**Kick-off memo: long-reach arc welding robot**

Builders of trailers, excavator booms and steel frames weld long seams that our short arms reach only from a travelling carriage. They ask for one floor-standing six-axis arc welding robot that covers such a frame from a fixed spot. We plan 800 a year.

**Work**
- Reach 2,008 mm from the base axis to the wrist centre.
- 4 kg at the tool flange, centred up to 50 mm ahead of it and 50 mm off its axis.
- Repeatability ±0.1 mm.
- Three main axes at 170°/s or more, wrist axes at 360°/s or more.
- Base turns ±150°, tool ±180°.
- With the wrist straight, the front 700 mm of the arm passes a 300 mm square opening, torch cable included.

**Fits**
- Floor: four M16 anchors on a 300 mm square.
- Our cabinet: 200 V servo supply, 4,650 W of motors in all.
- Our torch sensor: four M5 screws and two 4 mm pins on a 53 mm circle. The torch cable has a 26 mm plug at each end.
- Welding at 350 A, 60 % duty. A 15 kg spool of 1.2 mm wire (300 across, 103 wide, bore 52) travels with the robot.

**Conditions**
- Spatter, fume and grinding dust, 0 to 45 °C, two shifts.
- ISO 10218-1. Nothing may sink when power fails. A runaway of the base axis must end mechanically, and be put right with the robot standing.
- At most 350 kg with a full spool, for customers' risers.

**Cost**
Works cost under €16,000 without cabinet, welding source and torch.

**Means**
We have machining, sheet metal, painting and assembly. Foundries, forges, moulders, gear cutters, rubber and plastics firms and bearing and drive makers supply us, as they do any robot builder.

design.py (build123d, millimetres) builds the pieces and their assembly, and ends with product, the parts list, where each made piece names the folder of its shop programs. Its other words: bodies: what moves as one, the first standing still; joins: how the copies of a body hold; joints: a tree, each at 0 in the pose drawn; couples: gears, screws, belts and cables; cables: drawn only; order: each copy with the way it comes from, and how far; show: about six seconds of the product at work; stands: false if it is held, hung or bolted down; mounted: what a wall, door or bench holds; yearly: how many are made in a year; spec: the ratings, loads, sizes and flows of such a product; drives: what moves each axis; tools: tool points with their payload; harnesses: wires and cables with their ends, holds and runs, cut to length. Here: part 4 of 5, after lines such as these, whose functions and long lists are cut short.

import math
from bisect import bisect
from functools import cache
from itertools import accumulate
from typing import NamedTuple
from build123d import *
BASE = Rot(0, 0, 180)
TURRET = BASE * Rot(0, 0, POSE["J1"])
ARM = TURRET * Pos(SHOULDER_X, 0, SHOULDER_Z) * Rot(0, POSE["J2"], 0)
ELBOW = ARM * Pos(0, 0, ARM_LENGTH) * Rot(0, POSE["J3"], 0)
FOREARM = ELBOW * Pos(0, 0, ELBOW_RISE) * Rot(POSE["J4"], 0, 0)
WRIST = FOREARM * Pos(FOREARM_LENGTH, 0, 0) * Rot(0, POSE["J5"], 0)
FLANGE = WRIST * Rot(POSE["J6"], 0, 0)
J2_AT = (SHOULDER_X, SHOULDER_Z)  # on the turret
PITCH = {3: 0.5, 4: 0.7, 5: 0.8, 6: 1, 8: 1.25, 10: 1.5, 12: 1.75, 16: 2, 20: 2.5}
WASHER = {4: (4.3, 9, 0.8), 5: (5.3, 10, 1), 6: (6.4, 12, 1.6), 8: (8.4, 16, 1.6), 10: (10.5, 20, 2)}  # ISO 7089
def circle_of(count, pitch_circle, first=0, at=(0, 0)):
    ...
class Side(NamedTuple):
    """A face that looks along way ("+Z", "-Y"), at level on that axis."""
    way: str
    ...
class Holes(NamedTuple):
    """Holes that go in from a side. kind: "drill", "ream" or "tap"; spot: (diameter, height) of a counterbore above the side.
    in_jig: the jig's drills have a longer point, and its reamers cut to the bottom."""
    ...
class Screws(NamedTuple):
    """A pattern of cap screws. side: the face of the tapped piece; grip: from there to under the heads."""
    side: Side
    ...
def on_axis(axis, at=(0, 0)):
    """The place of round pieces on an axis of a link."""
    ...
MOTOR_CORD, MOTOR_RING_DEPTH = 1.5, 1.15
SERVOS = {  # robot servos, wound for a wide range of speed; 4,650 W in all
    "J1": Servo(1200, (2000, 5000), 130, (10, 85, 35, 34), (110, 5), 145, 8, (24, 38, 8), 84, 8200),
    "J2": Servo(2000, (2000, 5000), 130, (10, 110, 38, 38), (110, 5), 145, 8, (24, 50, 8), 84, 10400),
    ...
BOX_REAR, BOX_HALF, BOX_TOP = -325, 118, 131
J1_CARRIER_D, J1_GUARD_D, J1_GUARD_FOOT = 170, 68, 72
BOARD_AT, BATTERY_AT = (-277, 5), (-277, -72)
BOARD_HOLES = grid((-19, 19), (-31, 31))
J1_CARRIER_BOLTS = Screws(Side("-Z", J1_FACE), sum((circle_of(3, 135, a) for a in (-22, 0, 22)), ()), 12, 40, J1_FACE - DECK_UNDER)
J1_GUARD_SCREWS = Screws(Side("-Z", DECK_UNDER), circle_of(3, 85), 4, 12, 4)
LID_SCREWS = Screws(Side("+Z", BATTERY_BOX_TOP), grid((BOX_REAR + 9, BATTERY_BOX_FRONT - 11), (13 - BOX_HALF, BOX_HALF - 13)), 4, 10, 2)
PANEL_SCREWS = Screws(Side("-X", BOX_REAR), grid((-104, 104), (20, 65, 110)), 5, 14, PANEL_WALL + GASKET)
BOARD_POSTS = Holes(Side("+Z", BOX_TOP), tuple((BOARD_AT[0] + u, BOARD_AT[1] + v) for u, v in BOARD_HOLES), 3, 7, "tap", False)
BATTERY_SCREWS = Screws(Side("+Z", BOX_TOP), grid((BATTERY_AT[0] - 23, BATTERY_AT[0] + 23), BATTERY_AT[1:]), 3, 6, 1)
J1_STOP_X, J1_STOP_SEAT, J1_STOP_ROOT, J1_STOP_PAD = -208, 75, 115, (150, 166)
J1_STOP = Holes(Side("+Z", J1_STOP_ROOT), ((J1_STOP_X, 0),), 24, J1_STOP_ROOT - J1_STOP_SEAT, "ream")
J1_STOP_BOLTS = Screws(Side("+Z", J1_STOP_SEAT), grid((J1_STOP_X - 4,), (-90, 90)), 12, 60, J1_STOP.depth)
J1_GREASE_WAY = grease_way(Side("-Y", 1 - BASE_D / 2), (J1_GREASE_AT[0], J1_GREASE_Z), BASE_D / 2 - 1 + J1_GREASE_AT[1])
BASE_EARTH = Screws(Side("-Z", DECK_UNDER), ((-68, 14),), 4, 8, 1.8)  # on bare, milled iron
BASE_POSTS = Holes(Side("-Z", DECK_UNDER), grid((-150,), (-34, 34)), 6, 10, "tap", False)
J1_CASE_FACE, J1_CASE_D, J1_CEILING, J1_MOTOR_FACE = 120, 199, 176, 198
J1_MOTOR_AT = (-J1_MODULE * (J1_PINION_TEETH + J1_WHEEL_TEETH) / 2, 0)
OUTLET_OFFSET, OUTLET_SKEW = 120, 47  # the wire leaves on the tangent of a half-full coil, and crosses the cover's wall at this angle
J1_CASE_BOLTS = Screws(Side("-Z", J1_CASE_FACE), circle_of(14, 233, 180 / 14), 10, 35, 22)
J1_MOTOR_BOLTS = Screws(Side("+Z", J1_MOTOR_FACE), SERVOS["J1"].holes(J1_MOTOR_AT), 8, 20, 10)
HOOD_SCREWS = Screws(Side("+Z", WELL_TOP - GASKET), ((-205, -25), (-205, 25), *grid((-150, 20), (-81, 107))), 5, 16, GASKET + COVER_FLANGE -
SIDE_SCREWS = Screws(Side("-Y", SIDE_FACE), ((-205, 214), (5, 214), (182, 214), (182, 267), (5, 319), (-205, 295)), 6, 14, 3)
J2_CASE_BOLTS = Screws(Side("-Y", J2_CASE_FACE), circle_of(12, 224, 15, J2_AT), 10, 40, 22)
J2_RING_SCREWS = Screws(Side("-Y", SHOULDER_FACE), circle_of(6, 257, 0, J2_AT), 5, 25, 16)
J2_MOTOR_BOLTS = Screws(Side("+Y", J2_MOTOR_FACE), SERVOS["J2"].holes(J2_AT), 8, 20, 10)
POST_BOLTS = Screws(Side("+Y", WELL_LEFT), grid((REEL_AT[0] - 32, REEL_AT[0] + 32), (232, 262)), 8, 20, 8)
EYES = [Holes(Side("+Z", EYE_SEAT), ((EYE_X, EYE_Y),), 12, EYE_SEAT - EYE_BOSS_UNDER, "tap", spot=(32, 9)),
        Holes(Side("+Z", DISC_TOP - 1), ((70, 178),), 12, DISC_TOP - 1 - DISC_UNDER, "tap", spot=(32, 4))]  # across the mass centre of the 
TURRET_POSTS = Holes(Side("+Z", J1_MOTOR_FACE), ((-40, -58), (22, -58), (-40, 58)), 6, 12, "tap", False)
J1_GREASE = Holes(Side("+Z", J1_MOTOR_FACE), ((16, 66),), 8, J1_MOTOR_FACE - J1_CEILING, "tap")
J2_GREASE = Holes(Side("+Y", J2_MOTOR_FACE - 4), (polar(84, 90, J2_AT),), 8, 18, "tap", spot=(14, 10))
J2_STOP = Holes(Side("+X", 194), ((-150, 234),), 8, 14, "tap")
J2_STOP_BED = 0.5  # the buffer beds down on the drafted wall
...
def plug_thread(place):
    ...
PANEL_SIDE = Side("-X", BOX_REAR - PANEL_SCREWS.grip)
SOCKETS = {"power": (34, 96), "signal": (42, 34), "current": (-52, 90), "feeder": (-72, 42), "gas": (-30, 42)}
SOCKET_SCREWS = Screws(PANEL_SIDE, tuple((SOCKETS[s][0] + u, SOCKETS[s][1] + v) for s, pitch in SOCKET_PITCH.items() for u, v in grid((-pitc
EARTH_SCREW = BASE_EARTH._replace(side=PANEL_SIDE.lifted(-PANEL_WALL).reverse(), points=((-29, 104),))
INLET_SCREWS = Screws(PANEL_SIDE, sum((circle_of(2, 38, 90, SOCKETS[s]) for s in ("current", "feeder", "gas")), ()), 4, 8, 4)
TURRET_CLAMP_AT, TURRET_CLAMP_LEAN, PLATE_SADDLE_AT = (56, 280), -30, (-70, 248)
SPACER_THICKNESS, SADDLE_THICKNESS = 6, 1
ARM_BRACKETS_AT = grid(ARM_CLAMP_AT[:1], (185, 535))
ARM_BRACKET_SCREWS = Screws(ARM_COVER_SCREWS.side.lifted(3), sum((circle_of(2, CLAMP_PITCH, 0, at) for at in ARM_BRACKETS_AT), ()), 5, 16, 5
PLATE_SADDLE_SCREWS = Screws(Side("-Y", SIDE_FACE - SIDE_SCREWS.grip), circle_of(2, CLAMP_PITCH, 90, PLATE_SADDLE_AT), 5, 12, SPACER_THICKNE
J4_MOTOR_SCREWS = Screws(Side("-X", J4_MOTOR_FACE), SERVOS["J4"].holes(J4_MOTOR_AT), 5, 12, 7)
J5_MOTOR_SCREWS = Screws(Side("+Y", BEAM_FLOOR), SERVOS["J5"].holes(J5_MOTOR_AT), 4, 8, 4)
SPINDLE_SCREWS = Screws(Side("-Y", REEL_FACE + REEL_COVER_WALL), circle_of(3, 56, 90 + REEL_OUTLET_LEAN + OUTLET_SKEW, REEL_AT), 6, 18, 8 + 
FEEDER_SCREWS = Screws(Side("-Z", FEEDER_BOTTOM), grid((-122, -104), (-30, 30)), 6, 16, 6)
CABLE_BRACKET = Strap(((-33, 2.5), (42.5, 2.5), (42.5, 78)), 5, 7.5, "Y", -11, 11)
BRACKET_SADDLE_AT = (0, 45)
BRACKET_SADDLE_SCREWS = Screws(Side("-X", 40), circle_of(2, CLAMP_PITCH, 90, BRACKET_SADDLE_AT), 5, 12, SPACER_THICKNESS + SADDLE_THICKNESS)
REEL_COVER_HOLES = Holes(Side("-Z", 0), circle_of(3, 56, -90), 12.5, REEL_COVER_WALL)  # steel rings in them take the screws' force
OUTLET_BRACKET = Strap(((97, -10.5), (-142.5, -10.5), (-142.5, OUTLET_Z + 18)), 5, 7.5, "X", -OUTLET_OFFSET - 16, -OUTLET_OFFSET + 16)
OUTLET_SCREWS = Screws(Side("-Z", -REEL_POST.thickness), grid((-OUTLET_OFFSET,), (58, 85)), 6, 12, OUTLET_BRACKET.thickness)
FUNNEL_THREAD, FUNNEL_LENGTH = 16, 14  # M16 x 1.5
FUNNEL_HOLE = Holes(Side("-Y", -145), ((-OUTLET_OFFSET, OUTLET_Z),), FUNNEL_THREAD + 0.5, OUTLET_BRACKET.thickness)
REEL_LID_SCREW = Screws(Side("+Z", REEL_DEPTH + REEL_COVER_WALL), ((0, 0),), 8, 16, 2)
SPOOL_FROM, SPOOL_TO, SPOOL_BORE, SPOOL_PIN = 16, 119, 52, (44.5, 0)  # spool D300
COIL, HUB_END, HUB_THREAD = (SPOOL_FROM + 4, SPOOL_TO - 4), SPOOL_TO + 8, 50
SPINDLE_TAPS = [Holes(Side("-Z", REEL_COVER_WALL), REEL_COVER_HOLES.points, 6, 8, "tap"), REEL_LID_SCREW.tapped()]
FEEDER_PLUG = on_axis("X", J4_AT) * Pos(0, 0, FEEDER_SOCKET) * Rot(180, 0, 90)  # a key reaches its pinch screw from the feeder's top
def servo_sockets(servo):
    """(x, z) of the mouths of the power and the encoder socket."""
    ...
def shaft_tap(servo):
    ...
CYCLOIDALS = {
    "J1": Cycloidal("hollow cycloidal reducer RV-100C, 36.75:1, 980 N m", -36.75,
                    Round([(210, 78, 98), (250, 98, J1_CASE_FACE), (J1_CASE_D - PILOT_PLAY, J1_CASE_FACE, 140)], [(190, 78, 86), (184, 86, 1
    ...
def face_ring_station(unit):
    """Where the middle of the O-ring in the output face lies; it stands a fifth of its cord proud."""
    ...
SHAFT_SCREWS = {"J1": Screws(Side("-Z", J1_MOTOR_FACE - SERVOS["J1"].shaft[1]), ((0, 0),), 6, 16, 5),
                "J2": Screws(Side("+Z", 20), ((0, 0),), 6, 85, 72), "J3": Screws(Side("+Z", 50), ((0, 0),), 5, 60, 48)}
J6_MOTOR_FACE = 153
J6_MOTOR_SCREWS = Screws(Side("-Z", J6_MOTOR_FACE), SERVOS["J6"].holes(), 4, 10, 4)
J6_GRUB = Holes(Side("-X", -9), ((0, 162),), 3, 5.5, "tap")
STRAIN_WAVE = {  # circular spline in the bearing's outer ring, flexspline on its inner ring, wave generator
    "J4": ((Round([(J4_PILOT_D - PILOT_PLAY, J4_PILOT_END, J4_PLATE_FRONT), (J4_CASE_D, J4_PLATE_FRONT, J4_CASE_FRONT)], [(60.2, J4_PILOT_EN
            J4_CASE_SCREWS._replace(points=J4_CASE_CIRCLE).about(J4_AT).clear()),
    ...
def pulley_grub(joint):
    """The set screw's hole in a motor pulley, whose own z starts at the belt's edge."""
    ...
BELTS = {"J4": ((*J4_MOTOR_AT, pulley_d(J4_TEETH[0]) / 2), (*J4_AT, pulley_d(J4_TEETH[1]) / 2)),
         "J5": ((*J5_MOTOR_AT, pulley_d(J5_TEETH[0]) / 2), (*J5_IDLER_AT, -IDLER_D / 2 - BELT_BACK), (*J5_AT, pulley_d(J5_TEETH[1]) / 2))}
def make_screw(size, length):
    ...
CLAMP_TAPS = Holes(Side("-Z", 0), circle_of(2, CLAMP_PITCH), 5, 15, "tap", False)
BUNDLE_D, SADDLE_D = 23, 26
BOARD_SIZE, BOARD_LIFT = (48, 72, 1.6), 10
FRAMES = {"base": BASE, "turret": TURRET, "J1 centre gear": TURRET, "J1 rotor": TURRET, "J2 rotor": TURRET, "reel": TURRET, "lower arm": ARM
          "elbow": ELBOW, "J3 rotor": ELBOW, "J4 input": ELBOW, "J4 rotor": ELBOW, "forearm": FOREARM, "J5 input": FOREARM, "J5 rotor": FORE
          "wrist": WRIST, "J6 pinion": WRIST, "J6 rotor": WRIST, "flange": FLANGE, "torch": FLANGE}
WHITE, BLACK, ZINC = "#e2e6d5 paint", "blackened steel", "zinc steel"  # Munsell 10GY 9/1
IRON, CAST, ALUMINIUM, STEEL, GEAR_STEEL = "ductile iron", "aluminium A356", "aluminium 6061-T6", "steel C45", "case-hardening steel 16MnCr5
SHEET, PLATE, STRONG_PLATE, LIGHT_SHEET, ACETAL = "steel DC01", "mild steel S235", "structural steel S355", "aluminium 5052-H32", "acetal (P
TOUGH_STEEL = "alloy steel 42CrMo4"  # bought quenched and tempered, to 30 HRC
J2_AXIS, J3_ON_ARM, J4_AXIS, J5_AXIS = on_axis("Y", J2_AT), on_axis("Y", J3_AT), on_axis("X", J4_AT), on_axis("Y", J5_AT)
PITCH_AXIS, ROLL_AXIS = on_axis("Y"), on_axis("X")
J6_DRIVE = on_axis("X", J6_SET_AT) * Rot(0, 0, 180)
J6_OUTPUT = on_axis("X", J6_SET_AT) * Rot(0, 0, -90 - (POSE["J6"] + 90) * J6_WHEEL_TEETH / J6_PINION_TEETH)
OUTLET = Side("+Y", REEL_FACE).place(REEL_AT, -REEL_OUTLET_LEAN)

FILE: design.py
REEL = OUTLET * Rot(0, 0, -OUTLET_SKEW)
FUNNEL = OUTLET * FUNNEL_HOLE.places()[0]
TURNED_OVER = Rot(180, 0, 0)
PLUGS = [("elbow", FEEDER_PLUG), ("torch", ROLL_AXIS * TORCH_PLUG)]
EARTHS = {"panel": ("base", EARTH_SCREW), "base": ("base", BASE_EARTH), "arm": ("lower arm", ARM_EARTH)}
SENSOR = "torch shock sensor, spring-seated, 8 degrees each way, with break contact and insulated, gas-tight 350 A torch socket"
IDLER = "plain belt idler 30 x 12 on two sealed ball bearings, with stud M6 x 10"
MOTORS = {  # body, place, screws
    "J1": ("turret", J1_MOTOR_BOLTS.side.reverse().place(J1_MOTOR_AT), J1_MOTOR_BOLTS),
    "J2": ("turret", J2_MOTOR_BOLTS.side.reverse().place(J2_AT, 180), J2_MOTOR_BOLTS),
    "J3": ("elbow", J3_MOTOR_BOLTS.side.reverse().place(turn=90), J3_MOTOR_BOLTS),
    "J4": ("elbow", J4_MOTOR_SCREWS.side.reverse().place(J4_MOTOR_AT, 180), J4_MOTOR_SCREWS),
    "J5": ("forearm", J5_MOTOR_SCREWS.side.reverse().place(J5_MOTOR_AT, 180), J5_MOTOR_SCREWS),
    "J6": ("wrist", J6_DRIVE * Pos(0, 0, J6_MOTOR_FACE), J6_MOTOR_SCREWS._replace(side=Side("-X", J6_MOTOR_FACE), points=SERVOS["J6"].holes(J6_SET_AT))),
}
CLAMPS = [("turret", SIDE_SCREWS.side.place(TURRET_CLAMP_AT, TURRET_CLAMP_LEAN) * Pos(0, 0, 3), 3),  # body, place on the cover's outside, its wall
          ("elbow", ELBOW_CLAMP_HOLES.side.place(ELBOW_CLAMP_AT, ELBOW_CLAMP_LEAN), ELBOW_COVER_WALL)]
BRACKETS = [CLAMPS[0][:2], *(("lower arm", ARM_BRACKET_SCREWS.side.place(at)) for at in ARM_BRACKETS_AT), CLAMPS[1][:2]]
ARM_CLAMP = ARM_CLAMP_SCREWS.side.lifted(CLAMP_HEIGHT).place(ARM_CLAMP_AT)
SADDLES = [("turret", PLATE_SADDLE_SCREWS.side.place(PLATE_SADDLE_AT, -90)), *((body, place * BRACKET_SADDLE_SCREWS.side.place(BRACKET_SADDLE_AT, -90)) for body, place in BRACKETS)]
SADDLE_SCREWS = BRACKET_SADDLE_SCREWS._replace(side=Side("+Z", 0), points=circle_of(2, CLAMP_PITCH))
BRACKET_SCREWS = SADDLE_SCREWS._replace(length=16, grip=CABLE_BRACKET.thickness)
BOARD = Pos(*BOARD_AT, BOX_TOP + BOARD_LIFT)


def on(body, *places):
    return [(body, place) for place in places or [Location()]]


def made(material, finish, copies, **more):
    return {"material": material, "finish": finish, **more}, copies


def bought(name, finish, grams, copies, material="steel", taps=(), **more):
    threads = [t for holes in taps for t in holes.threads()] + more.pop("threads", [])
    return {"bought": name, "finish": finish, "material": material, "grams": grams, **({"threads": threads} if threads else {}), **more}, copies


def thread(male, d, start, end, pitch=0):
    return {"male": male, "d": d, "pitch": pitch or PITCH[d], "from": [0, 0, start], "to": [0, 0, end]}


def screws(body, pattern, frame=Location()):
    return {"bought": f"ISO4762 M{pattern.size}x{pattern.length}", "finish": BLACK}, on(body, *(frame * p for p in pattern.places()))


def screws_on(seats, pattern):
    """One pattern at several places (body, place)."""
    return screws("", pattern)[0], [copy for body, place, *_ in seats for copy in screws(body, pattern, place)[1]]


def standard(name, copies):
    return {"bought": name, **({"finish": BLACK} if name.startswith("ISO4026") else {})}, copies


def nuts(body, back, pattern):
    """Lock nuts behind a cover that lies on back."""
    return standard(f"ISO7040 M{pattern.size}", on(body, *map(back.reverse().place, pattern.points)))


def washers(body, pattern, frame=Location()):
    return standard(f"ISO7089 M{pattern.size}", on(body, *(frame * p for p in pattern.places())))


def on_washers(pattern):
    return pattern._replace(grip=pattern.grip + WASHER[pattern.size][2])


def washer_screws(body, pattern, grams, frame=Location()):
    return bought(f"socket cap screw with captive washer, ISO 10644, M{pattern.size}x{pattern.length}", BLACK, grams, screws(body, on_washers(pattern), frame)[1],
                  threads=[thread(True, pattern.size, -WASHER[pattern.size][2], -pattern.length)])


def posts(size, length, stud, copies):
    return bought(f"hexagon spacer M{size} x {length}", ZINC, round(length * size * size / 52), copies, threads=[thread(True, size, 0, -stud), thread(False, size, length, length - 7)])


def lip_seal(sizes, copies):
    return bought("shaft seal {} x {} x {}".format(*sizes), "black rubber", round(sizes[1] * sizes[2] / 25), copies, "rubber NBR")


def bearing(name, kind, grams, inner, outer):
    return {f"{name} inner ring": bought(kind, "steel", grams, inner), f"{name} outer ring": bought(kind, "steel", grams, outer)}


def servo_pieces(joint):
    servo, (body, place, pattern) = SERVOS[joint], MOTORS[joint]
    name = f"AC servo motor 200 V {servo.watts} W, {servo.torque:.2f} N m at {servo.rpm[0]} rpm, top speed {servo.rpm[1]} rpm, with shaft seal, 24 V brake and 17-bit absolute encoder, {joint}"
    return {f"{joint} motor": bought(name, "black paint", round(0.58 * servo.grams), on(body, place)),
            f"{joint} brake": bought(name, "black paint", round(0.18 * servo.grams), on(body, place)),
            f"{joint} encoder": bought(name, "black paint", round(0.04 * servo.grams), on(body, place), "aluminium"),
            f"{joint} rotor": bought(name, "steel", round(0.2 * servo.grams), on(f"{joint} rotor", place), taps=[shaft_tap(servo)] * (joint in SHAFT_SCREWS)),
            f"{joint} motor screw": screws(body, pattern)}


def cycloidal_pieces(joint, case, carrier):
    """case, carrier: (body, place of the axis on it)."""
    unit = CYCLOIDALS[joint]
    width, station = unit.seal[2:]
    toward_grease = Pos(0, 0, station) if station < unit.bearing[3][0] else Pos(0, 0, station + width) * TURNED_OVER

    def along(side, *stations):
        return on(side[0], *(side[1] * Pos(0, 0, z) for z in stations))
    return {f"{joint} reducer case": bought(unit.name, WHITE if joint == "J3" else "steel", unit.grams[0], [case]),
            f"{joint} reducer carrier": bought(unit.name, "steel", unit.grams[1], [carrier], taps=[unit.carrier_taps]),
            f"{joint} main bearing outer ring": bought(unit.name, "steel", unit.grams[2], along(case, *unit.bearing[3])),
            f"{joint} main bearing inner ring": bought(unit.name, "steel", unit.grams[2], along(carrier, *unit.bearing[3])),
            f"{joint} lip seal": lip_seal(unit.seal[:3], on(case[0], case[1] * toward_grease)),
            f"{joint} case O-ring": standard(f"ORING {unit.case_rings[0]}x{CORD}", along(case, *unit.case_rings[1:])),
            f"{joint} face O-ring": standard(f"ORING {unit.face_ring[0]}x{CORD}", along(carrier, face_ring_station(unit))),
            f"{joint} motor O-ring": standard(f"ORING {SERVOS[joint].pilot[0]}x{MOTOR_CORD}", along(MOTORS[joint], MOTOR_RING_DEPTH / 2))}


def strain_wave_pieces(joint, name, grams, *copies):
    kinds = ("circular spline", "flexspline", "wave generator")
    return {f"{joint} {kind}": bought(name, WHITE if copy[0] == "elbow" else "steel", round(share * grams), [copy], taps=[f for f in shape[1:] if isinstance(f, Holes) and f.kind == "tap"])
            for kind, share, copy, shape in zip(kinds, (0.45, 0.37, 0.18), copies, STRAIN_WAVE[joint])}


PIECES = {
    "Base": made(IRON, WHITE, on("base")),
    "Panel gasket": made("rubber NBR", "black rubber", on("base")),
    "Socket panel": made(SHEET, WHITE, on("base")),
    "Panel screw": screws("base", PANEL_SCREWS),
    "Power socket": bought("heavy-duty bulkhead socket, size 16B, 40 contacts and earth, 500 V 16 A", "grey paint", 210, on("base", PANEL_SIDE.place(SOCKETS["power"])), "aluminium"),
    "Signal socket": bought("heavy-duty bulkhead socket, size 10B, 42 contacts, 250 V 10 A", "grey paint", 170, on("base", PANEL_SIDE.place(SOCKETS["signal"])), "aluminium"),
    "Earth screw": (screws("base", EARTH_SCREW)[0], [(body, *pattern.places()) for body, pattern in EARTHS.values()]),
    "Earth washer": bought("serrated lock washer DIN 6798 A 4.3", ZINC, 0.2, [(body, *pattern.tapped().places()) for body, pattern in EARTHS.values()], "spring steel"),
    "Socket screw": screws("base", SOCKET_SCREWS),
    "Current inlet": bought("insulated welding panel socket 50-70, 400 A", "black plastic", 110, on("base", PANEL_SIDE.place(SOCKETS["current"])), "brass"),
    "Feeder inlet": bought("round panel socket, 8 contacts", "nickel", 40, on("base", PANEL_SIDE.place(SOCKETS["feeder"])), "brass"),
    "Gas inlet": bought("bulkhead gas nipple 9/16-18", "brass", 70, on("base", PANEL_SIDE.place(SOCKETS["gas"])), "brass"),
    "Inlet screw": screws("base", INLET_SCREWS),
    "Battery board": made("FR4", "green plastic", on("base", BOARD)),
    "Board post": posts(3, BOARD_LIFT, 5, on("base", *BOARD_POSTS.places())),
    "Board screw": screws("base", Screws(Side("+Z", 0), BOARD_HOLES, 3, 6, BOARD_SIZE[2]), BOARD),
    "Battery": bought("encoder battery pack, 2 x ER6 primary cells, 3.6 V 4 Ah, with fuse and lead", "blue plastic", 40, on("base", Pos(*BATTERY_AT, BOX_TOP))),
    "Battery clip": made(SHEET, ZINC, on("base")),
    "Battery pad": bought("self-adhesive foam pad 24 x 16 x 3", "black rubber", 0.2, on("base", Pos(*BATTERY_AT, BOX_TOP)), "foam"),
    "Battery screw": screws("base", BATTERY_SCREWS),
    "Battery lid": made(SHEET, WHITE, on("base")),
    "Lid screw": screws("base", LID_SCREWS),
    "J1 stop bar": made(TOUGH_STEEL, WHITE, on("base")),
    "J1 stop bolt": screws("base", J1_STOP_BOLTS),
    "J1 stop pin": made(TOUGH_STEEL, BLACK, on("base", *J1_STOP.places())),
    "J1 buffer": bought("urethane sleeve 23.5 x 30 x 16", "#d9c777 plastic", 5, on("base", *J1_STOP.places(J1_STOP_PAD[0] - J1_STOP_ROOT)), "TPU"),
    "Short tie post": posts(6, 44, 9, on("base", *BASE_POSTS.places()) + on("elbow", *ELBOW_POSTS.places())),

    **cycloidal_pieces("J1", ("turret", Location()), ("base", Location())),
    "J1 carrier bolt": screws("base", J1_CARRIER_BOLTS),
    "J1 case bolt": screws("turret", J1_CASE_BOLTS),
    "J1 guard tube": made(STEEL, "steel", on("base")),
    "J1 guard O-ring": standard(f"ORING {J1_GUARD_RING[0]}x{CORD}", on("base", Pos(0, 0, J1_GUARD_RING[1]))),
    "J1 guard screw": screws("base", J1_GUARD_SCREWS),
    "J1 liner": made(ACETAL, "white plastic", on("base")),
    "J1 guard seal": lip_seal((J1_GUARD_D, 86, 7), on("turret", Pos(0, 0, J1_CEILING + 18) * TURNED_OVER)),
    "J1 centre gear": bought(CYCLOIDALS["J1"].name, "steel", 1000, on("J1 centre gear"), taps=[J1_WHEEL_SCREWS.tapped(wall=7)]),
    **bearing("Centre bearing", "ball bearing 6816 C3, 80 x 100 x 10", 75, *(on(body, Pos(0, 0, 128), Pos(0, 0, J1_CEILING)) for body in ("J1 centre gear", "turret"))),
    "J1 wheel": made(GEAR_STEEL, "steel", on("J1 centre gear")),
    "J1 wheel screw": screws("J1 centre gear", J1_WHEEL_SCREWS),
    "J1 pinion": made(GEAR_STEEL, "steel", on("J1 rotor", Pos(*J1_MOTOR_AT))),
    "Pinion washer": made(STEEL, BLACK, on("J1 rotor", Pos(*J1_MOTOR_AT))),
    "J1 shaft screw": screws("J1 rotor", SHAFT_SCREWS["J1"], Pos(*J1_MOTOR_AT)),
    **servo_pieces("J1"),

    "Turret": made(IRON, WHITE, on("turret")),
    "Turret gasket": made("rubber NBR", "black rubber", on("turret")),
    "Turret cover": made(CAST, WHITE, on("turret")),
    "Turret cover screw": screws("turret", HOOD_SCREWS),
    "Side plate": made(SHEET, WHITE, on("turret")),
    "Side plate screw": screws("turret", SIDE_SCREWS),
    "Long tie post": posts(6, 100, 9, on("turret", *TURRET_POSTS.places())),
    "Eye bolt": bought("eye bolt DIN 580 M12", ZINC, 180, on("turret", *(eye.side.place(*eye.points, turn) for eye, turn in zip(EYES, (-45, -20)))), threads=[thread(True, 12, 0, -20)]),
    "J2 buffer": bought("urethane buffer 46 x 22, M8", "#d9c777 plastic", 50, on("turret", *J2_STOP.places(-J2_STOP_BED), *J2_REAR_STOP.places()), "TPU", threads=[thread(True, 8, 0, -8)]),
    "Grommet": bought("slit cable grommet 20 / 8", "black rubber", 4, on("turret", *J2_LEAD_HOLE.places(-1)) + on("elbow", *J3_LEAD_HOLE.places()), "rubber NBR"),
    "Grease plug": standard("ISO4026 M8x8", on("turret", *J1_GREASE.places(), *J2_GREASE.places()) + on("lower arm", *(h.places()[0] for h in ARM_GREASE))),
    "Large plug": standard("ISO4026 M12x12", on("base", *J1_GREASE_WAY[1].places(-2)) + on("elbow", *J3_GREASE_WAY[1].places(-3), *J4_GAUGE_HOLE.places())),

    **cycloidal_pieces("J2", ("turret", J2_AXIS), ("lower arm", PITCH_AXIS)),
    "J2 case bolt": screws("turret", J2_CASE_BOLTS),
    "J2 seal ring": made(ALUMINIUM, WHITE, on("turret", J2_AXIS)),
    "J2 spigot O-ring": standard(f"ORING {J2_SPIGOT_RING[0]}x{CORD}", on("turret", J2_AXIS * Pos(0, 0, J2_SPIGOT_RING[1]))),
    "J2 ring screw": screws("turret", J2_RING_SCREWS),
    "J2 input gear": bought(CYCLOIDALS["J2"].name, "steel", 600, on("J2 rotor", J2_AXIS * Rot(0, 0, 180))),
    "J2 shaft screw": screws("J2 rotor", SHAFT_SCREWS["J2"], J2_AXIS),
    **servo_pieces("J2"),
    "Lower arm": made(CAST, WHITE, on("lower arm")),
    "J2 hub bolt": washer_screws("lower arm", J2_HUB_BOLTS, 42),
    "J3 stop screw": screws("lower arm", J3_STOP),
    "J3 buffer": bought("urethane sleeve 29.5 x 52 x 20", "#d9c777 plastic", 35, on("lower arm", *J3_STOP.places()), "TPU"),
    "Arm cover": made(SHEET, WHITE, on("lower arm")),
    "Arm cover screw": screws("lower arm", ARM_COVER_SCREWS),

    **cycloidal_pieces("J3", ("lower arm", J3_ON_ARM), ("elbow", PITCH_AXIS)),
    "J3 case bolt": washer_screws("lower arm", J3_CASE_BOLTS, 35),
    "J3 seal ring": made(STEEL, WHITE, on("lower arm", J3_ON_ARM)),
    "J3 carrier bolt": washer_screws("elbow", J3_CARRIER_BOLTS, 32),
    "J3 input gear": bought(CYCLOIDALS["J3"].name, "steel", 300, on("J3 rotor", PITCH_AXIS * Rot(0, 0, 90))),
    "J3 shaft screw": screws("J3 rotor", SHAFT_SCREWS["J3"], PITCH_AXIS),
    **servo_pieces("J3"),
    "Elbow housing": made(CAST, WHITE, on("elbow")),
    "Blanking plug": bought("blanking plug for a 20 mm hole", "black rubber", 4, on("elbow", *SPARE_ENTRY.places(-0.2)), "rubber NBR"),
    "Elbow cover": made(CAST, WHITE, on("elbow")),
    "Elbow cover screw": screws("elbow", ELBOW_COVER_SCREWS),
    "Elbow blanking screw": screws("elbow", ELBOW_BLANK),
    "Zero mark": made(LIGHT_SHEET, WHITE, on("elbow")),
    "Zero mark screw": screws("elbow", ZERO_MARK_SCREWS),

    "J4 drive plate": made(CAST, WHITE, on("elbow")),
    "J4 plate bolt": screws("elbow", J4_PLATE_BOLTS),
    "J4 dowel": standard("ISO2338 6x16", on("elbow", *J4_PLATE_DOWELS.places(-9))),
    **strain_wave_pieces("J4", "sealed hollow strain wave unit size 40, bore 46, 50:1, with crossed-roller bearing", 5400,
                         ("elbow", J4_AXIS), ("forearm", ROLL_AXIS), ("J4 input", J4_AXIS)),
    "J4 case screw": screws("elbow", J4_CASE_SCREWS),
    "J4 through bolt": screws("elbow", J4_THROUGH_BOLTS),
    "J4 pulley": made(ALUMINIUM, "aluminium", on("J4 input", J4_AXIS)),
    "J4 pulley screw": screws("J4 input", J4_PULLEY_SCREWS, J4_AXIS),
    **servo_pieces("J4"),
    "J4 motor plate": made(PLATE, ZINC, on("elbow")),
    "J4 spacer": made(STEEL, BLACK, on("elbow", *(on_axis("X", p) for p in J4_SPACERS_AT))),
    "J4 jack post": made(STEEL, BLACK, on("elbow", on_axis("X", J4_POST_AT) * Rot(0, 0, J4_LEAN))),
    "J4 spacer screw": screws("elbow", J4_SPACER_SCREWS),
    "J4 slot washer": bought("hardened clamping washer DIN 6340, {} x {} x {}".format(*J4_LOCK_WASHER), ZINC, 5, on("elbow", *J4_LOCK_SCREWS.places())),
    "J4 lock screw": screws("elbow", J4_LOCK_SCREWS._replace(grip=J4_LOCK_SCREWS.grip + J4_LOCK_WASHER[2])),
    "J4 jack screw": screws("elbow", J4_JACK, LEANING),
    "J4 motor pulley": bought("toothed pulley 30-5M-09, bore 14", "aluminium", 60, on("J4 rotor", MOTORS["J4"][1] * Pos(0, 0, J4_BELT_FROM - J4_MOTOR_FACE)), "aluminium", [pulley_grub("J4")]),
    "J4 belt": bought("toothed belt 375-5M-09", "black rubber", 14, on("elbow", ROLL_AXIS * Pos(0, 0, J4_BELT_FROM)), "rubber"),
    "J4 hub": made(STEEL, WHITE, on("forearm", ROLL_AXIS * Rot(0, 0, -90))),
    "J4 output screw": screws("forearm", J4_OUTPUT_SCREWS),
    "J4 guard tube": made(ACETAL, "white plastic", on("forearm", ROLL_AXIS * Rot(0, 0, -90))),
    "J4 guard screw": screws("forearm", J4_GUARD_SCREWS, Rot(-90, 0, 0)),
    "Zero plate": made(LIGHT_SHEET, WHITE, on("forearm", ROLL_AXIS * Rot(0, 0, -90))),
    "Zero plate screw": screws("forearm", MARK_SCREWS, ROLL_AXIS * Rot(0, 0, -90)),

    "Forearm tube": made(CAST, WHITE, on("forearm")),
    "Collar screw": screws("forearm", COLLAR_SCREWS),
    "Tube plug": standard("ISO4026 M5x5", on("forearm", *TUBE_MOUNTS.places(-0.7)[:2], *TUBE_MOUNTS.places(-4.7)[2:])),
    "Forearm dowel": standard("ISO2338 5x12", on("forearm", *COLLAR_DOWEL.places(-6.5), *BEAM_DOWEL.places(-6.5))),
    "Centring ring": made(ALUMINIUM, "aluminium", on("forearm", ROLL_AXIS)),
    "Wrist beam": made(CAST, WHITE, on("forearm")),
    "Beam screw": screws("forearm", BEAM_SCREWS),
    "Root blanking screw": screws("forearm", ROOT_BLANKS),

    "Beam cover": made(CAST, WHITE, on("forearm")),
    "Beam cover screw": screws("forearm", BEAM_COVER_SCREWS),
    "Beam cover plug": standard("ISO4026 M4x4", on("forearm", *BEAM_COVER_PLUGS.places())),
    "Belt hatch": made(LIGHT_SHEET, WHITE, on("forearm")),
    "Hatch screw": screws("forearm", HATCH_SCREWS),
    "Beam tie post": posts(4, 36, 7, on("forearm", *BEAM_POSTS.places())),
    "Root tie post": posts(4, 105, 7, on("forearm", *ROOT_POST.places())),
    **servo_pieces("J5"),
    "J5 motor plate": made(PLATE, ZINC, on("forearm")),
    "J5 slot washer": washers("forearm", J5_PLATE_SCREWS),
    "J5 plate screw": screws("forearm", on_washers(J5_PLATE_SCREWS)),
    "J5 motor pulley": bought("toothed pulley 28-5M-09, bore 8", "aluminium", 52, on("J5 rotor", MOTORS["J5"][1] * Pos(0, 0, J5_BELT_FROM + BEAM_FLOOR)), "aluminium", [pulley_grub("J5")]),
    "J5 belt": bought("toothed belt 855-5M-09", "black rubber", 30, on("forearm", PITCH_AXIS * Pos(0, 0, J5_BELT_FROM)), "rubber"),
    "Idler stud": bought(IDLER, "steel", 14, on("forearm", *J5_IDLER_HOLE.places()), threads=[thread(True, 6, 0, -10)]),
    "Idler roller": bought(IDLER, "steel", 32, on("J5 idler", *J5_IDLER_HOLE.places())),
    **strain_wave_pieces("J5", "hollow strain wave reducer size 17, 80:1, with crossed-roller bearing", 660, ("forearm", J5_AXIS), ("wrist", PITCH_AXIS), ("J5 input", J5_AXIS)),
    "J5 case screw": screws("forearm", J5_CASE_SCREWS),
    "J5 pulley": made(ALUMINIUM, "aluminium", on("J5 input", J5_AXIS)),
    "J5 set screw": standard("ISO4026 M3x6", on("J5 input", J5_AXIS * J5_PULLEY_GRUB.places(-0.5)[0])),
    "J5 output screw": screws("wrist", J5_OUTPUT_SCREWS),
    "J5 guard tube": made(ACETAL, "white plastic", on("wrist", PITCH_AXIS)),
    "J5 guard screw": screws("wrist", J5_GUARD_SCREWS),
    "Tray post": posts(4, TRAY_POST, 5, on("forearm", *TRAY_POSTS.places())),
    "Coil tray": made(LIGHT_SHEET, "aluminium", on("forearm")),
    "Tray screw": screws("forearm", TRAY_SCREWS),

    "Wrist body": made(CAST, WHITE, on("wrist")),
    "Wrist blanking screw": screws("wrist", WRIST_BLANKS),
    "Wrist tie post": posts(3, 12, 5, on("wrist", *WRIST_POST.places())),
    "Wrist cap": made(LIGHT_SHEET, WHITE, on("wrist")),
    "Wrist cap screw": screws("wrist", WRIST_CAP_SCREWS),
    "Wrist motor cover": made(CAST, WHITE, on("wrist")),
    "Wrist gasket": made("rubber NBR", "black rubber", on("wrist")),
    "Wrist end seal": made("foam", "black rubber", on("wrist")),
    "Motor cover screw": screws("wrist", MOTOR_COVER_SCREWS),
    **servo_pieces("J6"),
    **strain_wave_pieces("J6", "strain wave reducer size 14, 30:1, with output bearing", 330, ("wrist", J6_DRIVE), ("J6 pinion", J6_OUTPUT), ("J6 rotor", J6_DRIVE)),
    "J6 set screw": standard("ISO4026 M3x5", on("J6 rotor", J6_DRIVE * J6_GRUB.places()[0])),
    "J6 case screw": screws("wrist", J6_CASE_SCREWS),
    "J6 case O-ring": standard("ORING {}x{}".format(*J6_CASE_RING), on("wrist", J6_DRIVE * Pos(0, 0, J6_CASE_GROOVE[1]))),
    "J6 jack screw": standard("ISO4026 M5x10", on("wrist", *J6_JACK.places(-J6_SET_IN))),
    "J6 pinion": made(TOUGH_STEEL, "steel", on("J6 pinion", J6_OUTPUT)),
    "J6 pinion screw": screws("J6 pinion", J6_PINION_SCREWS, J6_OUTPUT),
    "Tool flange": made(TOUGH_STEEL, "steel", on("flange", ROLL_AXIS), threads=[thread(True, J6_NUT_THREAD, J6_NUT_RELIEF.start, RING_REAR, 1)]),
    **bearing("J6 bearing", "crossed-roller bearing CRBH 4510, preloaded, 45 x 70 x 10", 75, *(on(body, ROLL_AXIS * Pos(0, 0, J6_BEARING_REAR)) for body in ("flange", "wrist"))),
    "J6 bearing nut": made(TOUGH_STEEL, "steel", on("flange", ROLL_AXIS), threads=[thread(False, J6_NUT_THREAD, RING_REAR, J6_BEARING_REAR, 1)]),
    "J6 clamp ring": made(STEEL, "steel", on("wrist", ROLL_AXIS)),
    "J6 clamp screw": screws("wrist", J6_CLAMP_SCREWS),
    "J6 rear seal": lip_seal(J6_REAR_SEAL, on("wrist", ROLL_AXIS * Pos(0, 0, J6_REAR_SEAL_AT))),
    "J6 front seal": lip_seal(J6_FRONT_SEAL, on("wrist", ROLL_AXIS * Pos(0, 0, GEAR_COVER_FRONT) * TURNED_OVER)),
    "Gear cover": made(CAST, WHITE, on("wrist")),
    "Gear cover screw": screws("wrist", GEAR_COVER_SCREWS),
    "Wrist dowel": standard("ISO2338 4x10", on("wrist", *GEAR_COVER_DOWELS.places(-6.5))),

    "Insulating disc": made("phenolic laminate", "black plastic", on("flange", ROLL_AXIS)),
    "Tool pin": bought("insulating dowel 4 m6 x 24, epoxy glass", "green plastic", 0.6, on("flange", *(ROLL_AXIS * p for p in TOOL_DOWELS.places(-6.5))), "FR4"),
    "Shock sensor": bought(SENSOR, "aluminium", 240, on("flange", ROLL_AXIS), "aluminium"),
    "Sensor ball": bought(SENSOR, "black plastic", 20, on("torch", ROLL_AXIS), "PPS-GF40"),
    "Torch socket": bought(SENSOR, "brass", 420, on("torch", ROLL_AXIS), "brass", [NECK_CLAMP_TAP], threads=plug_thread(TORCH_PLUG)),
    "Cable plug": bought("keyed central plug of the torch cable, 350 A, insulated, with gas seal and two control contacts", "black plastic", 50, PLUGS, "brass"),
    "Plug screw": screws_on(PLUGS, PLUG_SCREW),
    "Tool bush": bought("flanged insulating bush for M5, 7.5 x 11, epoxy glass", "green plastic", 0.8, on("flange", *(ROLL_AXIS * Pos(*p) for p in TOOL_SCREWS.points)), "FR4"),
    "Tool screw": washer_screws("flange", TOOL_SCREWS, 6, ROLL_AXIS),
    "Torch hood": made("rubber CR", "black rubber", on("flange", ROLL_AXIS)),
    "Hood ring": made(SHEET, BLACK, on("flange", ROLL_AXIS)),
    "Torch hood screw": screws("flange", TORCH_HOOD_SCREWS, ROLL_AXIS),
    "Torch neck": made("copper", "nickel", on("torch", ROLL_AXIS),
                       threads=[{**thread(False, 10, 0, 0, 1), "from": list(TORCH_HEAD.position), "to": list((TORCH_HEAD * Pos(0, 0, -NECK_THREAD)).position)}]),
    "Neck screw": screws("torch", NECK_CLAMP, ROLL_AXIS),
    "Neck sleeve": bought("glass-braided silicone insulating sleeve 16 x 1, spatter-proof", "grey rubber", 8, on("torch", ROLL_AXIS), "silicone"),
    "Neck liner": bought("spiral wire liner 1.8 x 4 with funnelled centring head", "steel", 20, on("torch", ROLL_AXIS), "spring steel", flexible=True),
    "Tip holder": made("brass C360", "brass", on("torch", ROLL_AXIS * TORCH_HEAD), threads=[thread(True, 10, -2, -12, 1), thread(True, 14, 4, 20, 1), *TIP_THREAD.threads()]),
    "Contact tip": made("copper", "copper", on("torch", ROLL_AXIS * TORCH_HEAD), threads=[thread(True, 6, 42, 35)]),
    "Nozzle bush": bought("ceramic nozzle insulator with threaded brass liners, M14 x 1 in M19 x 1, for a 350 A torch", "white plastic", 12, on("torch", ROLL_AXIS * TORCH_HEAD), "ceramic",
                          threads=[thread(False, 14, 0, 20, 1), thread(True, 19, 5, 20, 1)]),
    "Gas nozzle": made("copper", "copper", on("torch", ROLL_AXIS * TORCH_HEAD), threads=[thread(False, 19, 3, 22, 1)]),

    "Feeder bracket": made(STRONG_PLATE, "black paint", on("elbow")),
    "Feeder bracket screw": screws("elbow", FEEDER_BRACKET_SCREWS),
    "Wire feeder": bought("four-roll wire feeder 24 V 70 W with gas valve and central torch socket, insulated", "#2a2430 plastic", 4000, on("elbow"), "aluminium",
                          [FEEDER_SCREWS.tapped()], threads=plug_thread(FEEDER_PLUG)),
    "Cable boot": bought("rubber cable boot 46 x 54 x 40, grooved for a 9 mm wall", "black rubber", 25, on("elbow", J4_AXIS), "rubber NBR"),
    "Feeder screw": screws("elbow", FEEDER_SCREWS),
    "Reel post": made(STRONG_PLATE, WHITE, on("turret")),
    "Post bolt": screws("turret", POST_BOLTS),
    "Outlet bracket": made(STRONG_PLATE, WHITE, on("turret", OUTLET)),
    "Outlet screw": screws("turret", OUTLET_SCREWS, OUTLET),
    "Wire funnel": bought("insulated wire conduit socket M16 x 1.5 with ceramic inlet funnel", "black plastic", 15, on("turret", FUNNEL), "PA6-GF30",
                          threads=[thread(True, FUNNEL_THREAD, 0, -FUNNEL_LENGTH, 1.5)]),
    "Funnel nut": bought("lock nut M16 x 1.5", "black plastic", 1, on("turret", FUNNEL * Pos(0, 0, -OUTLET_BRACKET.thickness) * TURNED_OVER), "PA6-GF30",
                         threads=[thread(False, FUNNEL_THREAD, 0, 6, 1.5)]),
    "Reel cover": made("PETG", "clear", on("turret", REEL)),
    "Reel lid": made("acrylic", "clear", on("turret", REEL)),
    "Reel lid washer": bought("large washer ISO 7093, 8.4 x 24 x 2", ZINC, 6, on("turret", REEL * REEL_LID_SCREW.side.place())),
    "Reel lid screw": screws("turret", REEL_LID_SCREW, REEL),
    "Reel spindle": bought("spool spindle with friction brake", ZINC, 450, on("turret", REEL), taps=SPINDLE_TAPS),
    "Reel hub": bought("spool spindle with friction brake", "black plastic", 150, on("reel", REEL), "PA6", threads=[thread(True, HUB_THREAD, SPOOL_TO, HUB_END, 2)]),
    "Spindle ring": bought("spacer ring 6.4 x 12 x 2", ZINC, 1, on("turret", *(REEL * Pos(*p) for p in REEL_COVER_HOLES.points))),
    "Spool nut": bought("spool nut M50 x 2", "black plastic", 20, on("reel", REEL), "PA6", threads=[thread(False, HUB_THREAD, SPOOL_TO, HUB_END, 2)]),
    "Spindle screw": screws("turret", SPINDLE_SCREWS),
    "Wire spool": bought("spool D300 with 15 kg of 1.2 mm welding wire", "#7d8f80 plastic", 700, on("reel", REEL), "PS"),
    "Wire coil": bought("spool D300 with 15 kg of 1.2 mm welding wire", "copper", 15000, on("reel", REEL)),

    "Conduit clamp": bought("two-part aluminium conduit holder 34.5", "black paint", 24, [(body, place * Pos(0, 0, -wall) * Rot(0, 180, 0)) for body, place, wall in CLAMPS], "aluminium", [CLAMP_TAPS]),
    "Cable bracket": made(STRONG_PLATE, WHITE, BRACKETS),
    "Bracket screw": screws_on(CLAMPS, BRACKET_SCREWS),
    "Mouth seal": made("foam", "black rubber", [("elbow", CLAMPS[1][1] * Pos(0, 0, -ELBOW_COVER_WALL) * Rot(0, 180, 0))]),
    "Clamp half": bought("half of an aluminium conduit clamp 34.5", "black paint", 30, on("lower arm", ARM_CLAMP * TURNED_OVER, ARM_CLAMP), "aluminium"),
    "Clamp screw": screws("lower arm", ARM_CLAMP_SCREWS),
    "Arm bracket screw": screws("lower arm", ARM_BRACKET_SCREWS),
    "Saddle bar": made(LIGHT_SHEET, WHITE, SADDLES),
    "Saddle": bought("two-hole cable saddle 26", ZINC, 14, [(body, place * Pos(0, 0, SPACER_THICKNESS)) for body, place in SADDLES]),
    "Saddle liner": bought("slit rubber clamp insert 26 / 21.5, flanged", "black rubber", 6,
                           [(body, place * Pos(0, 0, SPACER_THICKNESS + SADDLE_D / 2) * Rot(-90, 0, 0)) for body, place in SADDLES], "rubber EPDM"),
    "Saddle screw": screws_on(SADDLES[1:], SADDLE_SCREWS),
    "Plate saddle screw": screws("turret", PLATE_SADDLE_SCREWS),
    "Arm bracket nut": nuts("lower arm", ARM_COVER_SCREWS.side, ARM_BRACKET_SCREWS),
    "Edge grommet": bought("slit cable entry grommet for a 40 mm keyhole notch in 3 mm sheet", "black rubber", 20, on("turret"), "rubber NBR"),
}
PIECES["Centre bearing outer ring"][1][0] = ("base", Pos(0, 0, 128))  # the lower one sits in the J1 carrier
PIECES["Pulley set screw"] = standard("ISO4026 M4x6", [(body, place * pulley_grub(j).places()[0]) for j in BELTS for body, place in PIECES[f"{j} motor pulley"][1]])


def places(name):
    return [FRAMES[body] * place for body, place in PIECES[name][1]]


def placed(name, piece):
    return [place * piece for place in places(name)]


def screw_of(name):
    return make_screw(*map(int, PIECES[name][0]["bought"].split(" M")[1].split("x")))


def copies(*names):
    """All copies of these pieces; a copy's or a group's name stands for itself."""
    return [copy for name in names for copy in ([f"{name}-{k + 1}" for k in range(len(PIECES[name][1]))] if name in PIECES else [name])]


def point(frame, *xyz):
    return [round(v, 3) for v in (frame * Pos(*xyz)).position]


def move(frame, *xyz):
    return [round(v, 4) for v in (frame * Pos(*xyz)).position - frame.position]


def way(frame, *xyz):
    return [round(v, 7) for v in ((frame * Pos(*xyz)).position - frame.position).normalized()]


# ---------------------------------------------------------------- order of assembly
def put(frame, side, travel, *names):
    return {"put": copies(*names), "from": way(frame, *Side(side, 0).out), "travel": travel}


def drive(*names):
    """Screws, posts, plugs and dowels, each along its own axis."""
    steps = []
    for name in names:
        piece, _, number = (name, "", "1") if name in PIECES else name.rpartition("-")
        length = PIECES[piece][0].get("bought", "").rpartition("x")[2]
        steps.append(put(places(piece)[int(number) - 1], "+Z", int(length) + 3 if length.isdigit() else 25, name))
    return steps


def drive_from_beside(name, frame, aside):
    """Screws that reach their axis from the side; aside gives that move for a screw's place on its link."""
    length = int(PIECES[name][0]["bought"].rpartition("x")[2]) + 3
    return [{"put": [copy], "path": [move(frame * place, 0, 0, length), move(frame, *aside(place.position))]} for copy, (_, place) in zip(copies(name), PIECES[name][1])]


def group(name, first, *steps):
    return {"group": name, "steps": [{"put": copies(*first)}, *steps]}


def stretched_on(name):
    return {"put": copies(name), "in_place": "opened"}


def servo_unit(joint):
    return [f"{joint} {part}" for part in ("motor", "brake", "encoder", "rotor")]


def strain_wave_unit(joint):
    return [f"{joint} {part}" for part in ("circular spline", "flexspline", "wave generator")]


def cycloidal_group(joint, *steps):
    parts = [f"{joint} {part}" for part in ("reducer case", "reducer carrier", "main bearing outer ring", "main bearing inner ring")]
    return group(f"{joint} reducer", parts, stretched_on(f"{joint} case O-ring"),
                 put(places(f"{joint} face O-ring")[0], "+Z" if joint == "J2" else "-Z", 10, f"{joint} face O-ring"), *steps)


def saddle_steps(k):
    held_by = ["Plate saddle screw"] if k == 1 else [f"Saddle screw-{2 * k - 3}", f"Saddle screw-{2 * k - 2}"]
    return [*drive(f"Saddle bar-{k}"), stretched_on(f"Saddle liner-{k}"), put(places("Saddle")[k - 1], "+Z", 35, f"Saddle-{k}"), *drive(*held_by)]


ORDER = [
    {"put": ["Base-1"]}, *drive("Short tie post-1", "Short tie post-2", "Board post", "Large plug-1", "Earth washer-2", "Earth screw-2"),
    # Both bearings are pressed on by their inner rings while the centre gear stands on the anvil; the set then slides into the carrier.
    group("centre gear", ["J1 centre gear"], put(BASE, "-Z", 15, "Centre bearing inner ring-1", "Centre bearing outer ring-1"), put(BASE, "+Z", 30, "J1 wheel"),
          *drive("J1 wheel screw"), put(BASE, "+Z", 15, "Centre bearing inner ring-2", "Centre bearing outer ring-2")),
    cycloidal_group("J1", put(BASE, "-Z", 20, "J1 lip seal"), put(BASE, "+Z", 30, "@centre gear")),
    group("turret", ["Turret"], put(BASE, "-Z", 90, "J1 guard seal"), put(BASE, "-Z", 80, "@J1 reducer"), *drive("J1 case bolt", "Long tie post", "Grease plug-1", "Grease plug-2")),
    put(BASE, "+Z", 120, "@turret"), *drive("J1 carrier bolt"),
    group("J1 stop", ["J1 stop bar"], put(BASE, "+Z", 45, "J1 stop pin"), *drive("J1 buffer")), put(BASE, "-Y", 230, "@J1 stop"), *drive("J1 stop bolt"),
    group("J1 guard", ["J1 guard tube"], stretched_on("J1 guard O-ring")), put(BASE, "-Z", 205, "@J1 guard"), *drive("J1 guard screw"), put(BASE, "+Z", 165, "J1 liner"),
    group("J1 motor", servo_unit("J1"), *drive("J1 motor O-ring"), put(BASE, "-Z", 40, "J1 pinion"), put(BASE, "-Z", 10, "Pinion washer"), *drive("J1 shaft screw")),
    put(BASE, "+Z", 140, "@J1 motor"), *drive("J1 motor screw", "Eye bolt", "J2 buffer-1", "J2 buffer-2", "Grommet-1"),

    cycloidal_group("J2"), put(TURRET, "-Y", 70, "@J2 reducer"), *drive("J2 case bolt"),
    group("J2 seal", ["J2 seal ring"], put(TURRET, "+Y", 30, "J2 lip seal"), stretched_on("J2 spigot O-ring")), put(TURRET, "-Y", 40, "@J2 seal"), *drive("J2 ring screw"),
    group("J2 motor", servo_unit("J2"), *drive("J2 motor O-ring"), put(TURRET, "-Y", 50, "J2 input gear"), *drive("J2 shaft screw")),
    put(TURRET, "+Y", 140, "@J2 motor"), *drive("J2 motor screw"),
    put(ARM, "-Y", 30, "Lower arm"), *drive("J2 hub bolt", "Grease plug-3", "Grease plug-4", "J3 stop screw", "J3 buffer", "Earth washer-3", "Earth screw-3"),

    cycloidal_group("J3"), put(ARM, "+Y", 30, "@J3 reducer"),
    group("J3 seal", ["J3 seal ring"], put(ARM, "-Y", 25, "J3 lip seal")), put(ARM, "+Y", 35, "@J3 seal"), *drive("J3 case bolt"),
    put(ARM, "+Y", 50, "Elbow housing"), *drive("J3 carrier bolt", "J4 dowel", "Short tie post-3", "Short tie post-4"),
    *drive("Grommet-2", "Blanking plug", "Large plug-2", "Large plug-3"), put(ELBOW, "+X", 10, "Zero mark"), *drive("Zero mark screw"),
    group("J3 motor", servo_unit("J3"), *drive("J3 motor O-ring"), put(ARM, "-Y", 40, "J3 input gear"), *drive("J3 shaft screw")),
    put(ARM, "+Y", 190, "@J3 motor"), *drive("J3 motor screw"),

    group("J4 slide", ["J4 motor plate"], put(ELBOW, "+X", 10, "J4 spacer", "J4 jack post"), *drive("J4 spacer screw")),
    group("J4 motor", servo_unit("J4"), put(ELBOW, "+X", 40, "@J4 slide"), *drive("J4 motor screw"), put(ELBOW, "+X", 40, "J4 motor pulley"), *drive("Pulley set screw-1")),
    group("J4 drive", ["J4 drive plate"], put(ELBOW, "+X", 40, *strain_wave_unit("J4")), *drive("J4 case screw"), put(ELBOW, "-X", 10, "J4 pulley"),
          *drive("J4 pulley screw"), put(ELBOW, "-X", 40, "@J4 motor"), {"put": ["J4 belt-1"], "in_place": "wound"}, *drive("J4 jack screw", "J4 slot washer", "J4 lock screw")),
    put(ELBOW, "+X", 150, "@J4 drive"), *drive("J4 plate bolt", "J4 through bolt"),
    group("collar", ["J4 hub"], put(FOREARM, "-Y", 10, "Zero plate"), *drive("Zero plate screw", "Forearm dowel-1")),
    put(ELBOW, "+X", 40, "@collar"), *drive("J4 output screw"), put(ELBOW, "+X", 120, "J4 guard tube"), *drive("J4 guard screw"),

    put(FOREARM, "+X", 20, "Forearm tube"), *drive("Tube plug"), *drive_from_beside("Collar screw", FOREARM, lambda p: (0, p.Y, p.Z)),
    put(FOREARM, "+X", 10, "Centring ring"), group("beam", ["Wrist beam"], *drive("Forearm dowel-2", "Root blanking screw")), put(FOREARM, "+X", 20, "@beam"),
    *drive_from_beside("Beam screw", FOREARM, lambda p: (0, p.Y, p.Z)), *drive("Tray post", "Beam tie post", "Root tie post"), put(FOREARM, "-Y", 30, "Idler stud", "Idler roller"),
    put(FOREARM, "+Y", 35, *strain_wave_unit("J5")), *drive("J5 case screw"), put(FOREARM, "-Y", 20, "J5 pulley"),
    *drive_from_beside("J5 set screw", FOREARM, lambda p: (0, -40, 0)),
    group("J5 motor", servo_unit("J5"), put(FOREARM, "-Y", 30, "J5 motor plate"), *drive("J5 motor screw"), put(FOREARM, "-Y", 25, "J5 motor pulley"), *drive("Pulley set screw-2")),
    put(FOREARM, "-Y", 120, "@J5 motor"), {"put": ["J5 belt-1"], "in_place": "wound"}, *drive("J5 slot washer", "J5 plate screw"),
    put(FOREARM, "-Y", 20, "Coil tray"), *drive("Tray screw"),

    group("J6 drive", strain_wave_unit("J6"), put(WRIST, "-X", 25, *servo_unit("J6")), *drive("J6 motor screw", "J6 set screw"), stretched_on("J6 case O-ring")),
    group("gear cover", ["Gear cover"], put(WRIST, "+X", 10, "J6 front seal")),
    group("wrist", ["Wrist body"], put(WRIST, "+Y", 80, "J5 guard tube"), *drive("J5 guard screw", "Wrist blanking screw"),
          put(WRIST, "+X", 162, "@J6 drive"), *drive("Wrist dowel"),
          put(WRIST, "+X", 35, "J6 rear seal"), put(WRIST, "+X", 30, "J6 bearing inner ring", "J6 bearing outer ring"), put(WRIST, "+X", 20, "J6 clamp ring"),
          *drive("J6 clamp screw"), put(WRIST, "+X", 40, "Tool flange"), put(WRIST, "-X", 12, "J6 bearing nut"),
          put(WRIST, "+X", 25, "J6 pinion"), *drive("J6 pinion screw", "J6 jack screw", "J6 case screw"),
          put(WRIST, "+X", 20, "@gear cover"), *drive("Gear cover screw", "Tool pin")),
    put(WRIST, "+Y", 60, "@wrist"), *drive("J5 output screw", "Wrist tie post"),

    put(BASE, "+Z", 60, "Battery board"), put(BASE, "+Z", 60, "Board screw"), put(BASE, "+Z", 60, "Battery"), put(BASE, "+Z", 60, "Battery pad"),
    put(BASE, "+Z", 60, "Battery clip"), *drive("Battery screw"),
    put(ELBOW, "-X", 20, "Feeder bracket"), *drive("Feeder bracket screw"), stretched_on("Cable boot"), put(ELBOW, "-X", 30, "Wire feeder"), *drive("Feeder screw"),
    group("panel", ["Socket panel"], *drive("Power socket", "Signal socket", "Socket screw", "Current inlet", "Feeder inlet", "Gas inlet", "Inlet screw", "Earth washer-1", "Earth screw-1"),
          put(BASE, "+X", 20, "Panel gasket")),
    put(BASE, "-X", 20, "@panel"), *drive("Panel screw"), put(BASE, "+Z", 10, "Battery lid"), *drive("Lid screw"),
    group("motor cover", ["Wrist motor cover"], put(WRIST, "+X", 10, "Wrist end seal")), put(WRIST, "-Z", 45, "Wrist gasket"),
    {"put": ["@motor cover"], "path": [move(WRIST, -2, 0, 0), move(WRIST, 0, 0, -45)]}, *drive("Motor cover screw"), put(WRIST, "+Y", 10, "Wrist cap"), *drive("Wrist cap screw"),
    put(FOREARM, "-Y", 30, "Beam cover"), *drive("Beam cover screw", "Beam cover plug"), put(FOREARM, "-Y", 10, "Belt hatch"), *drive("Hatch screw"),
    # The clamps at the conduit's ends are closed on it while their covers are still held off.
    group("elbow cover", ["Elbow cover"], *drive("Elbow blanking screw", "Conduit clamp-2", "Cable bracket-4", "Bracket screw-3", "Bracket screw-4"), put(ARM, "+Y", 55, "Mouth seal")),
    put(ARM, "-Y", 20, "@elbow cover"), *drive("Elbow cover screw"),
    put(ARM, "-Y", 55, "Clamp half-1"), put(ARM, "-Y", 35, "Clamp half-2"), *drive("Clamp screw"),
    group("arm cover", ["Arm cover"], *drive("Cable bracket-2", "Cable bracket-3", "Arm bracket screw", "Arm bracket nut")),
    put(ARM, "-Y", 55, "@arm cover"), *drive("Arm cover screw"),
    group("side plate", ["Side plate"], *drive("Conduit clamp-1", "Cable bracket-1", "Bracket screw-1", "Bracket screw-2")),
    put(ARM, "-Y", 55, "@side plate"), *drive("Side plate screw"), stretched_on("Edge grommet"),
    *(step for k in range(1, len(SADDLES) + 1) for step in saddle_steps(k)),
    put(BASE, "+Z", 90, "Turret gasket"), put(BASE, "+Z", 90, "Turret cover"), *drive("Turret cover screw"),

    put(WRIST, "+X", 20, "Insulating disc"), put(WRIST, "+X", 40, "Shock sensor", "Sensor ball", "Torch socket"), *drive("Tool bush", "Tool screw"),
    put(FOREARM, "+X", 820, "Cable plug-1"), put(WRIST, "-X", 65, "Cable plug-2"), *(put(place, "+Z", 75, copy) for place, copy in zip(places("Plug screw"), copies("Plug screw"))),
    put(WRIST, "+X", 35, "Torch neck"), *drive("Neck screw"),
    {"put": ["Neck sleeve-1"], "in_place": "threaded"}, {"put": ["Neck liner-1"], "in_place": "threaded"},
    stretched_on("Torch hood"), put(WRIST, "+X", 120, "Hood ring"), *drive("Torch hood screw", "Tip holder"),
    put(FLANGE * ROLL_AXIS * TORCH_HEAD, "+Z", 50, "Nozzle bush"), *drive("Contact tip"), put(FLANGE * ROLL_AXIS * TORCH_HEAD, "+Z", 75, "Gas nozzle"),
    put(TURRET, "+Y", 20, "Reel post"), *drive("Post bolt"),
    group("outlet", ["Outlet bracket"], *drive("Wire funnel", "Funnel nut")), put(TURRET, "-Y", 20, "@outlet"), *drive("Outlet screw"),
    *drive("Reel cover", "Spindle ring"), put(TURRET, "+Y", 120, "Reel spindle", "Reel hub"), *drive("Spindle screw"),
    put(TURRET, "+Y", 110, "Wire spool", "Wire coil"), *drive("Spool nut", "Reel lid", "Reel lid washer", "Reel lid screw"),
]

# The dowels are m6 in H7 holes, and are drawn at their nominal size
PRESSED = [("J1 lip seal-1", "J1 reducer case-1"), ("J1 guard seal-1", "Turret-1"), ("J2 lip seal-1", "J2 seal ring-1"), ("J3 lip seal-1", "J3 seal ring-1"),
           ("J6 rear seal-1", "Wrist body-1"), ("J6 front seal-1", "Gear cover-1"), ("Grommet-1", "Turret-1"), ("Grommet-2", "Elbow housing-1"),
           *((ring, "J1 centre gear-1") for ring in copies("Centre bearing inner ring")),
           ("J6 bearing inner ring-1", "Tool flange-1"),
           *((dowel, f"{host}-1") for name, host in (("J4 dowel", "Elbow housing"), ("Wrist dowel", "Wrist body"), ("Tool pin", "Tool flange")) for dowel in copies(name)),
           *zip(copies("Forearm dowel"), ("J4 hub-1", "Wrist beam-1")), ("J3 buffer-1", "J3 stop screw-1"), ("Blanking plug-1", "Elbow housing-1"),
           ("J1 stop pin-1", "J1 stop bar-1"), ("J1 buffer-1", "J1 stop pin-1"), ("J1 liner-1", "J1 guard tube-1"), ("Neck sleeve-1", "Torch neck-1")]
CLAMPED = [("Cable plug-1", "Wire feeder-1"), ("Cable plug-2", "Torch socket-1"), ("Torch neck-1", "Torch socket-1")]
GLUED = [("Battery pad-1", "Battery clip-1"), ("Wrist end seal-1", "Wrist motor cover-1"), ("Mouth seal-1", "Conduit clamp-2")]


# ---------------------------------------------------------------- wiring
# The cabinet, with the amplifiers, the brake supply and the safety board, is left out: every cable ends at the base's panel.
#   200 V three-phase, from one amplifier for each motor, on the power socket. Amps rated / peak:
#       J1 9.4 / 28, J2 11.5 / 35, J3 5.2 / 16, J4 2.8 / 8.4, J5 1.4 / 4.2, J6 1.1 / 3.3. The amplifiers trip on overload.
#       Each motor has an earth wire, which earths its link. Base, panel and lower arm each have their own, on a screw with a serrated washer.
#   24 V, 3.1 A, from the brake supply through one output for each brake, on the power socket. The brakes close without current.
#   5 V, 0.5 A, and one screened RS-485 pair for each encoder, from its amplifier, on the signal socket.
#       Each screen's drain wire has a pin of its own in every plug, from the encoder's case to the amplifier's earth.
#   3.6 V, under 1 mA, from the battery through the battery board to the six encoders, which keep their turns while the cabinet is off.
#   Welding current, 350 A at 60 % duty, and gas, from the welding source to the feeder, and on through the torch cable; the work is the return.
#   24 V, 3.3 A, from the welding source on the feeder inlet, for the feed motor and the gas valve.
#   Stop circuit: the shock sensor's break contact leaves by the feeder inlet. Like the stop buttons and the gate it opens
#   the safety board's two channels, which drop the motor contactors and the brake supply, and end the arc.
MOTOR_WIRING = {  # wire, amps, the brake's amps, power plug, encoder plug
    "J1": ("AWG16", 9.4, 0.8, "Mega-Fit 2x3", "Micro-Fit 2x4"), "J2": ("AWG14", 11.5, 0.8, "M23 6", "M12 8"), "J3": ("AWG18", 5.2, 0.5, "M17 6", "M12 8"),
    "J4": ("AWG22", 2.8, 0.4, "Micro-Fit 2x3", "Micro-Fit 2x4"), "J5": ("AWG24", 1.4, 0.3, "Nano-Fit 2x3", "JST GH 7"), "J6": ("AWG24", 1.1, 0.3, "Nano-Fit 2x3", "JST GH 7"),
}
PLUG_EXITS = {"J2": way(TURRET, 0, 0, -1), "J6": way(WRIST, 0, 0, 1)}
ARM_JOINTS, WRIST_JOINTS = ("J1", "J2", "J3"), ("J5", "J6")
PINS = {"power": 6, "encoder": 7}  # for each motor
FOREARM_PAIRS = {"power": ("Nano-Fit 2x6", 126), "encoder": ("Micro-Fit 2x7", 92)}  # under the elbow cover, so that the forearm comes off with its wires
# The J4 and J5 motors lie out of reach, and come with leads. These are plugged in at the mouth of the elbow's side box, and under the beam cover.
LEAD_PAIRS = {  # body, the way from the lead's plug to its mate, the places of the two pairs
    "J4": ("elbow", (0, 0, 1), {"power": (88, -136, 222), "encoder": (68, -136, 222)}),
    "J5": ("forearm", (1, 0, 0), {"power": (742, -94, 12), "encoder": (742, -94, -6)}),
}


def spot(frame, at, along, **held):
    return {"at": point(frame, *at), "along": way(frame, *along), **held}


def end(copy, kind, frame, at, out, **more):
    return {"on": copy, "by": kind, "at": point(frame, *at), "out": way(frame, *out), **more}


def lead(frame, *points):
    return [point(frame, *p) for p in points]


def panel_end(copy, socket, kind, depth, pins=(), **more):
    frame = BASE * PANEL_SIDE.place(SOCKETS[socket])
    contacts = {"pins": {str(k + 1): point(frame, *p, -depth) for k, p in enumerate(pins)}} if pins else {}
    return end(copy, kind, frame, (0, 0, -depth), (0, 0, -1), **contacts, **more)


def earth_end(name, out):
    body, pattern = EARTHS[name]
    return end(f"Earth screw-{list(EARTHS).index(name) + 1}", "ring M4", FRAMES[body], pattern.side.lifted(WASHER[4][2]).point(*pattern.points), out,
               row=way(FRAMES[body], *pattern.side.out))


def motor_ends(joint):
    frame, more = places(f"{joint} motor")[0], {"exit": PLUG_EXITS[joint]} if joint in PLUG_EXITS else {}
    row = list(Vector(way(frame, 1, 0, 0)).cross(Vector(PLUG_EXITS.get(joint, way(frame, 0, 0, 1)))))
    return {f"{joint} {name}": end(f"{joint} {part}-1", plug, frame, (x, 0, z), (1, 0, 0), row=row, fitted_in_place=joint in ("J2", "J3"), **more)
            for name, part, plug, (x, z) in zip(("power", "encoder"), ("brake", "encoder"), MOTOR_WIRING[joint][3:], servo_sockets(SERVOS[joint]))}


def lead_plug(joint, name, hand, mates):
    (body, onward, at), plug = LEAD_PAIRS[joint], MOTOR_WIRING[joint][3 + (name == "encoder")]
    frame = FRAMES[body]
    return {"by": plug, "body": body, "at": point(frame, *at[name]), "out": way(frame, *(Vector(onward) * hand)), "row": way(frame, *onward[::-1]), "mates": mates}


def lead_mates(joint):
    return {f"{joint} {name}": lead_plug(joint, name, 1, f"{joint} {name} lead.plug") for name in PINS}


def forearm_pair(hand, other):
    return {f"forearm {name}": {"by": plug, "body": "elbow", "at": point(ELBOW, x, -184, 222), "out": way(ELBOW, 0, 0, hand), "row": way(ELBOW, 1, 0, 0), "mates": f"{other}.forearm {name}"}
            for name, (plug, x) in FOREARM_PAIRS.items()}

def arm_pin(joint, plug, pin):
    """Where the arm's harness delivers a motor's wire: at the motor, or at the forearm's plug."""
    return (f"forearm {plug}", PINS[plug] * WRIST_JOINTS.index(joint) + pin) if joint in WRIST_JOINTS else (f"{joint} {plug}", pin)
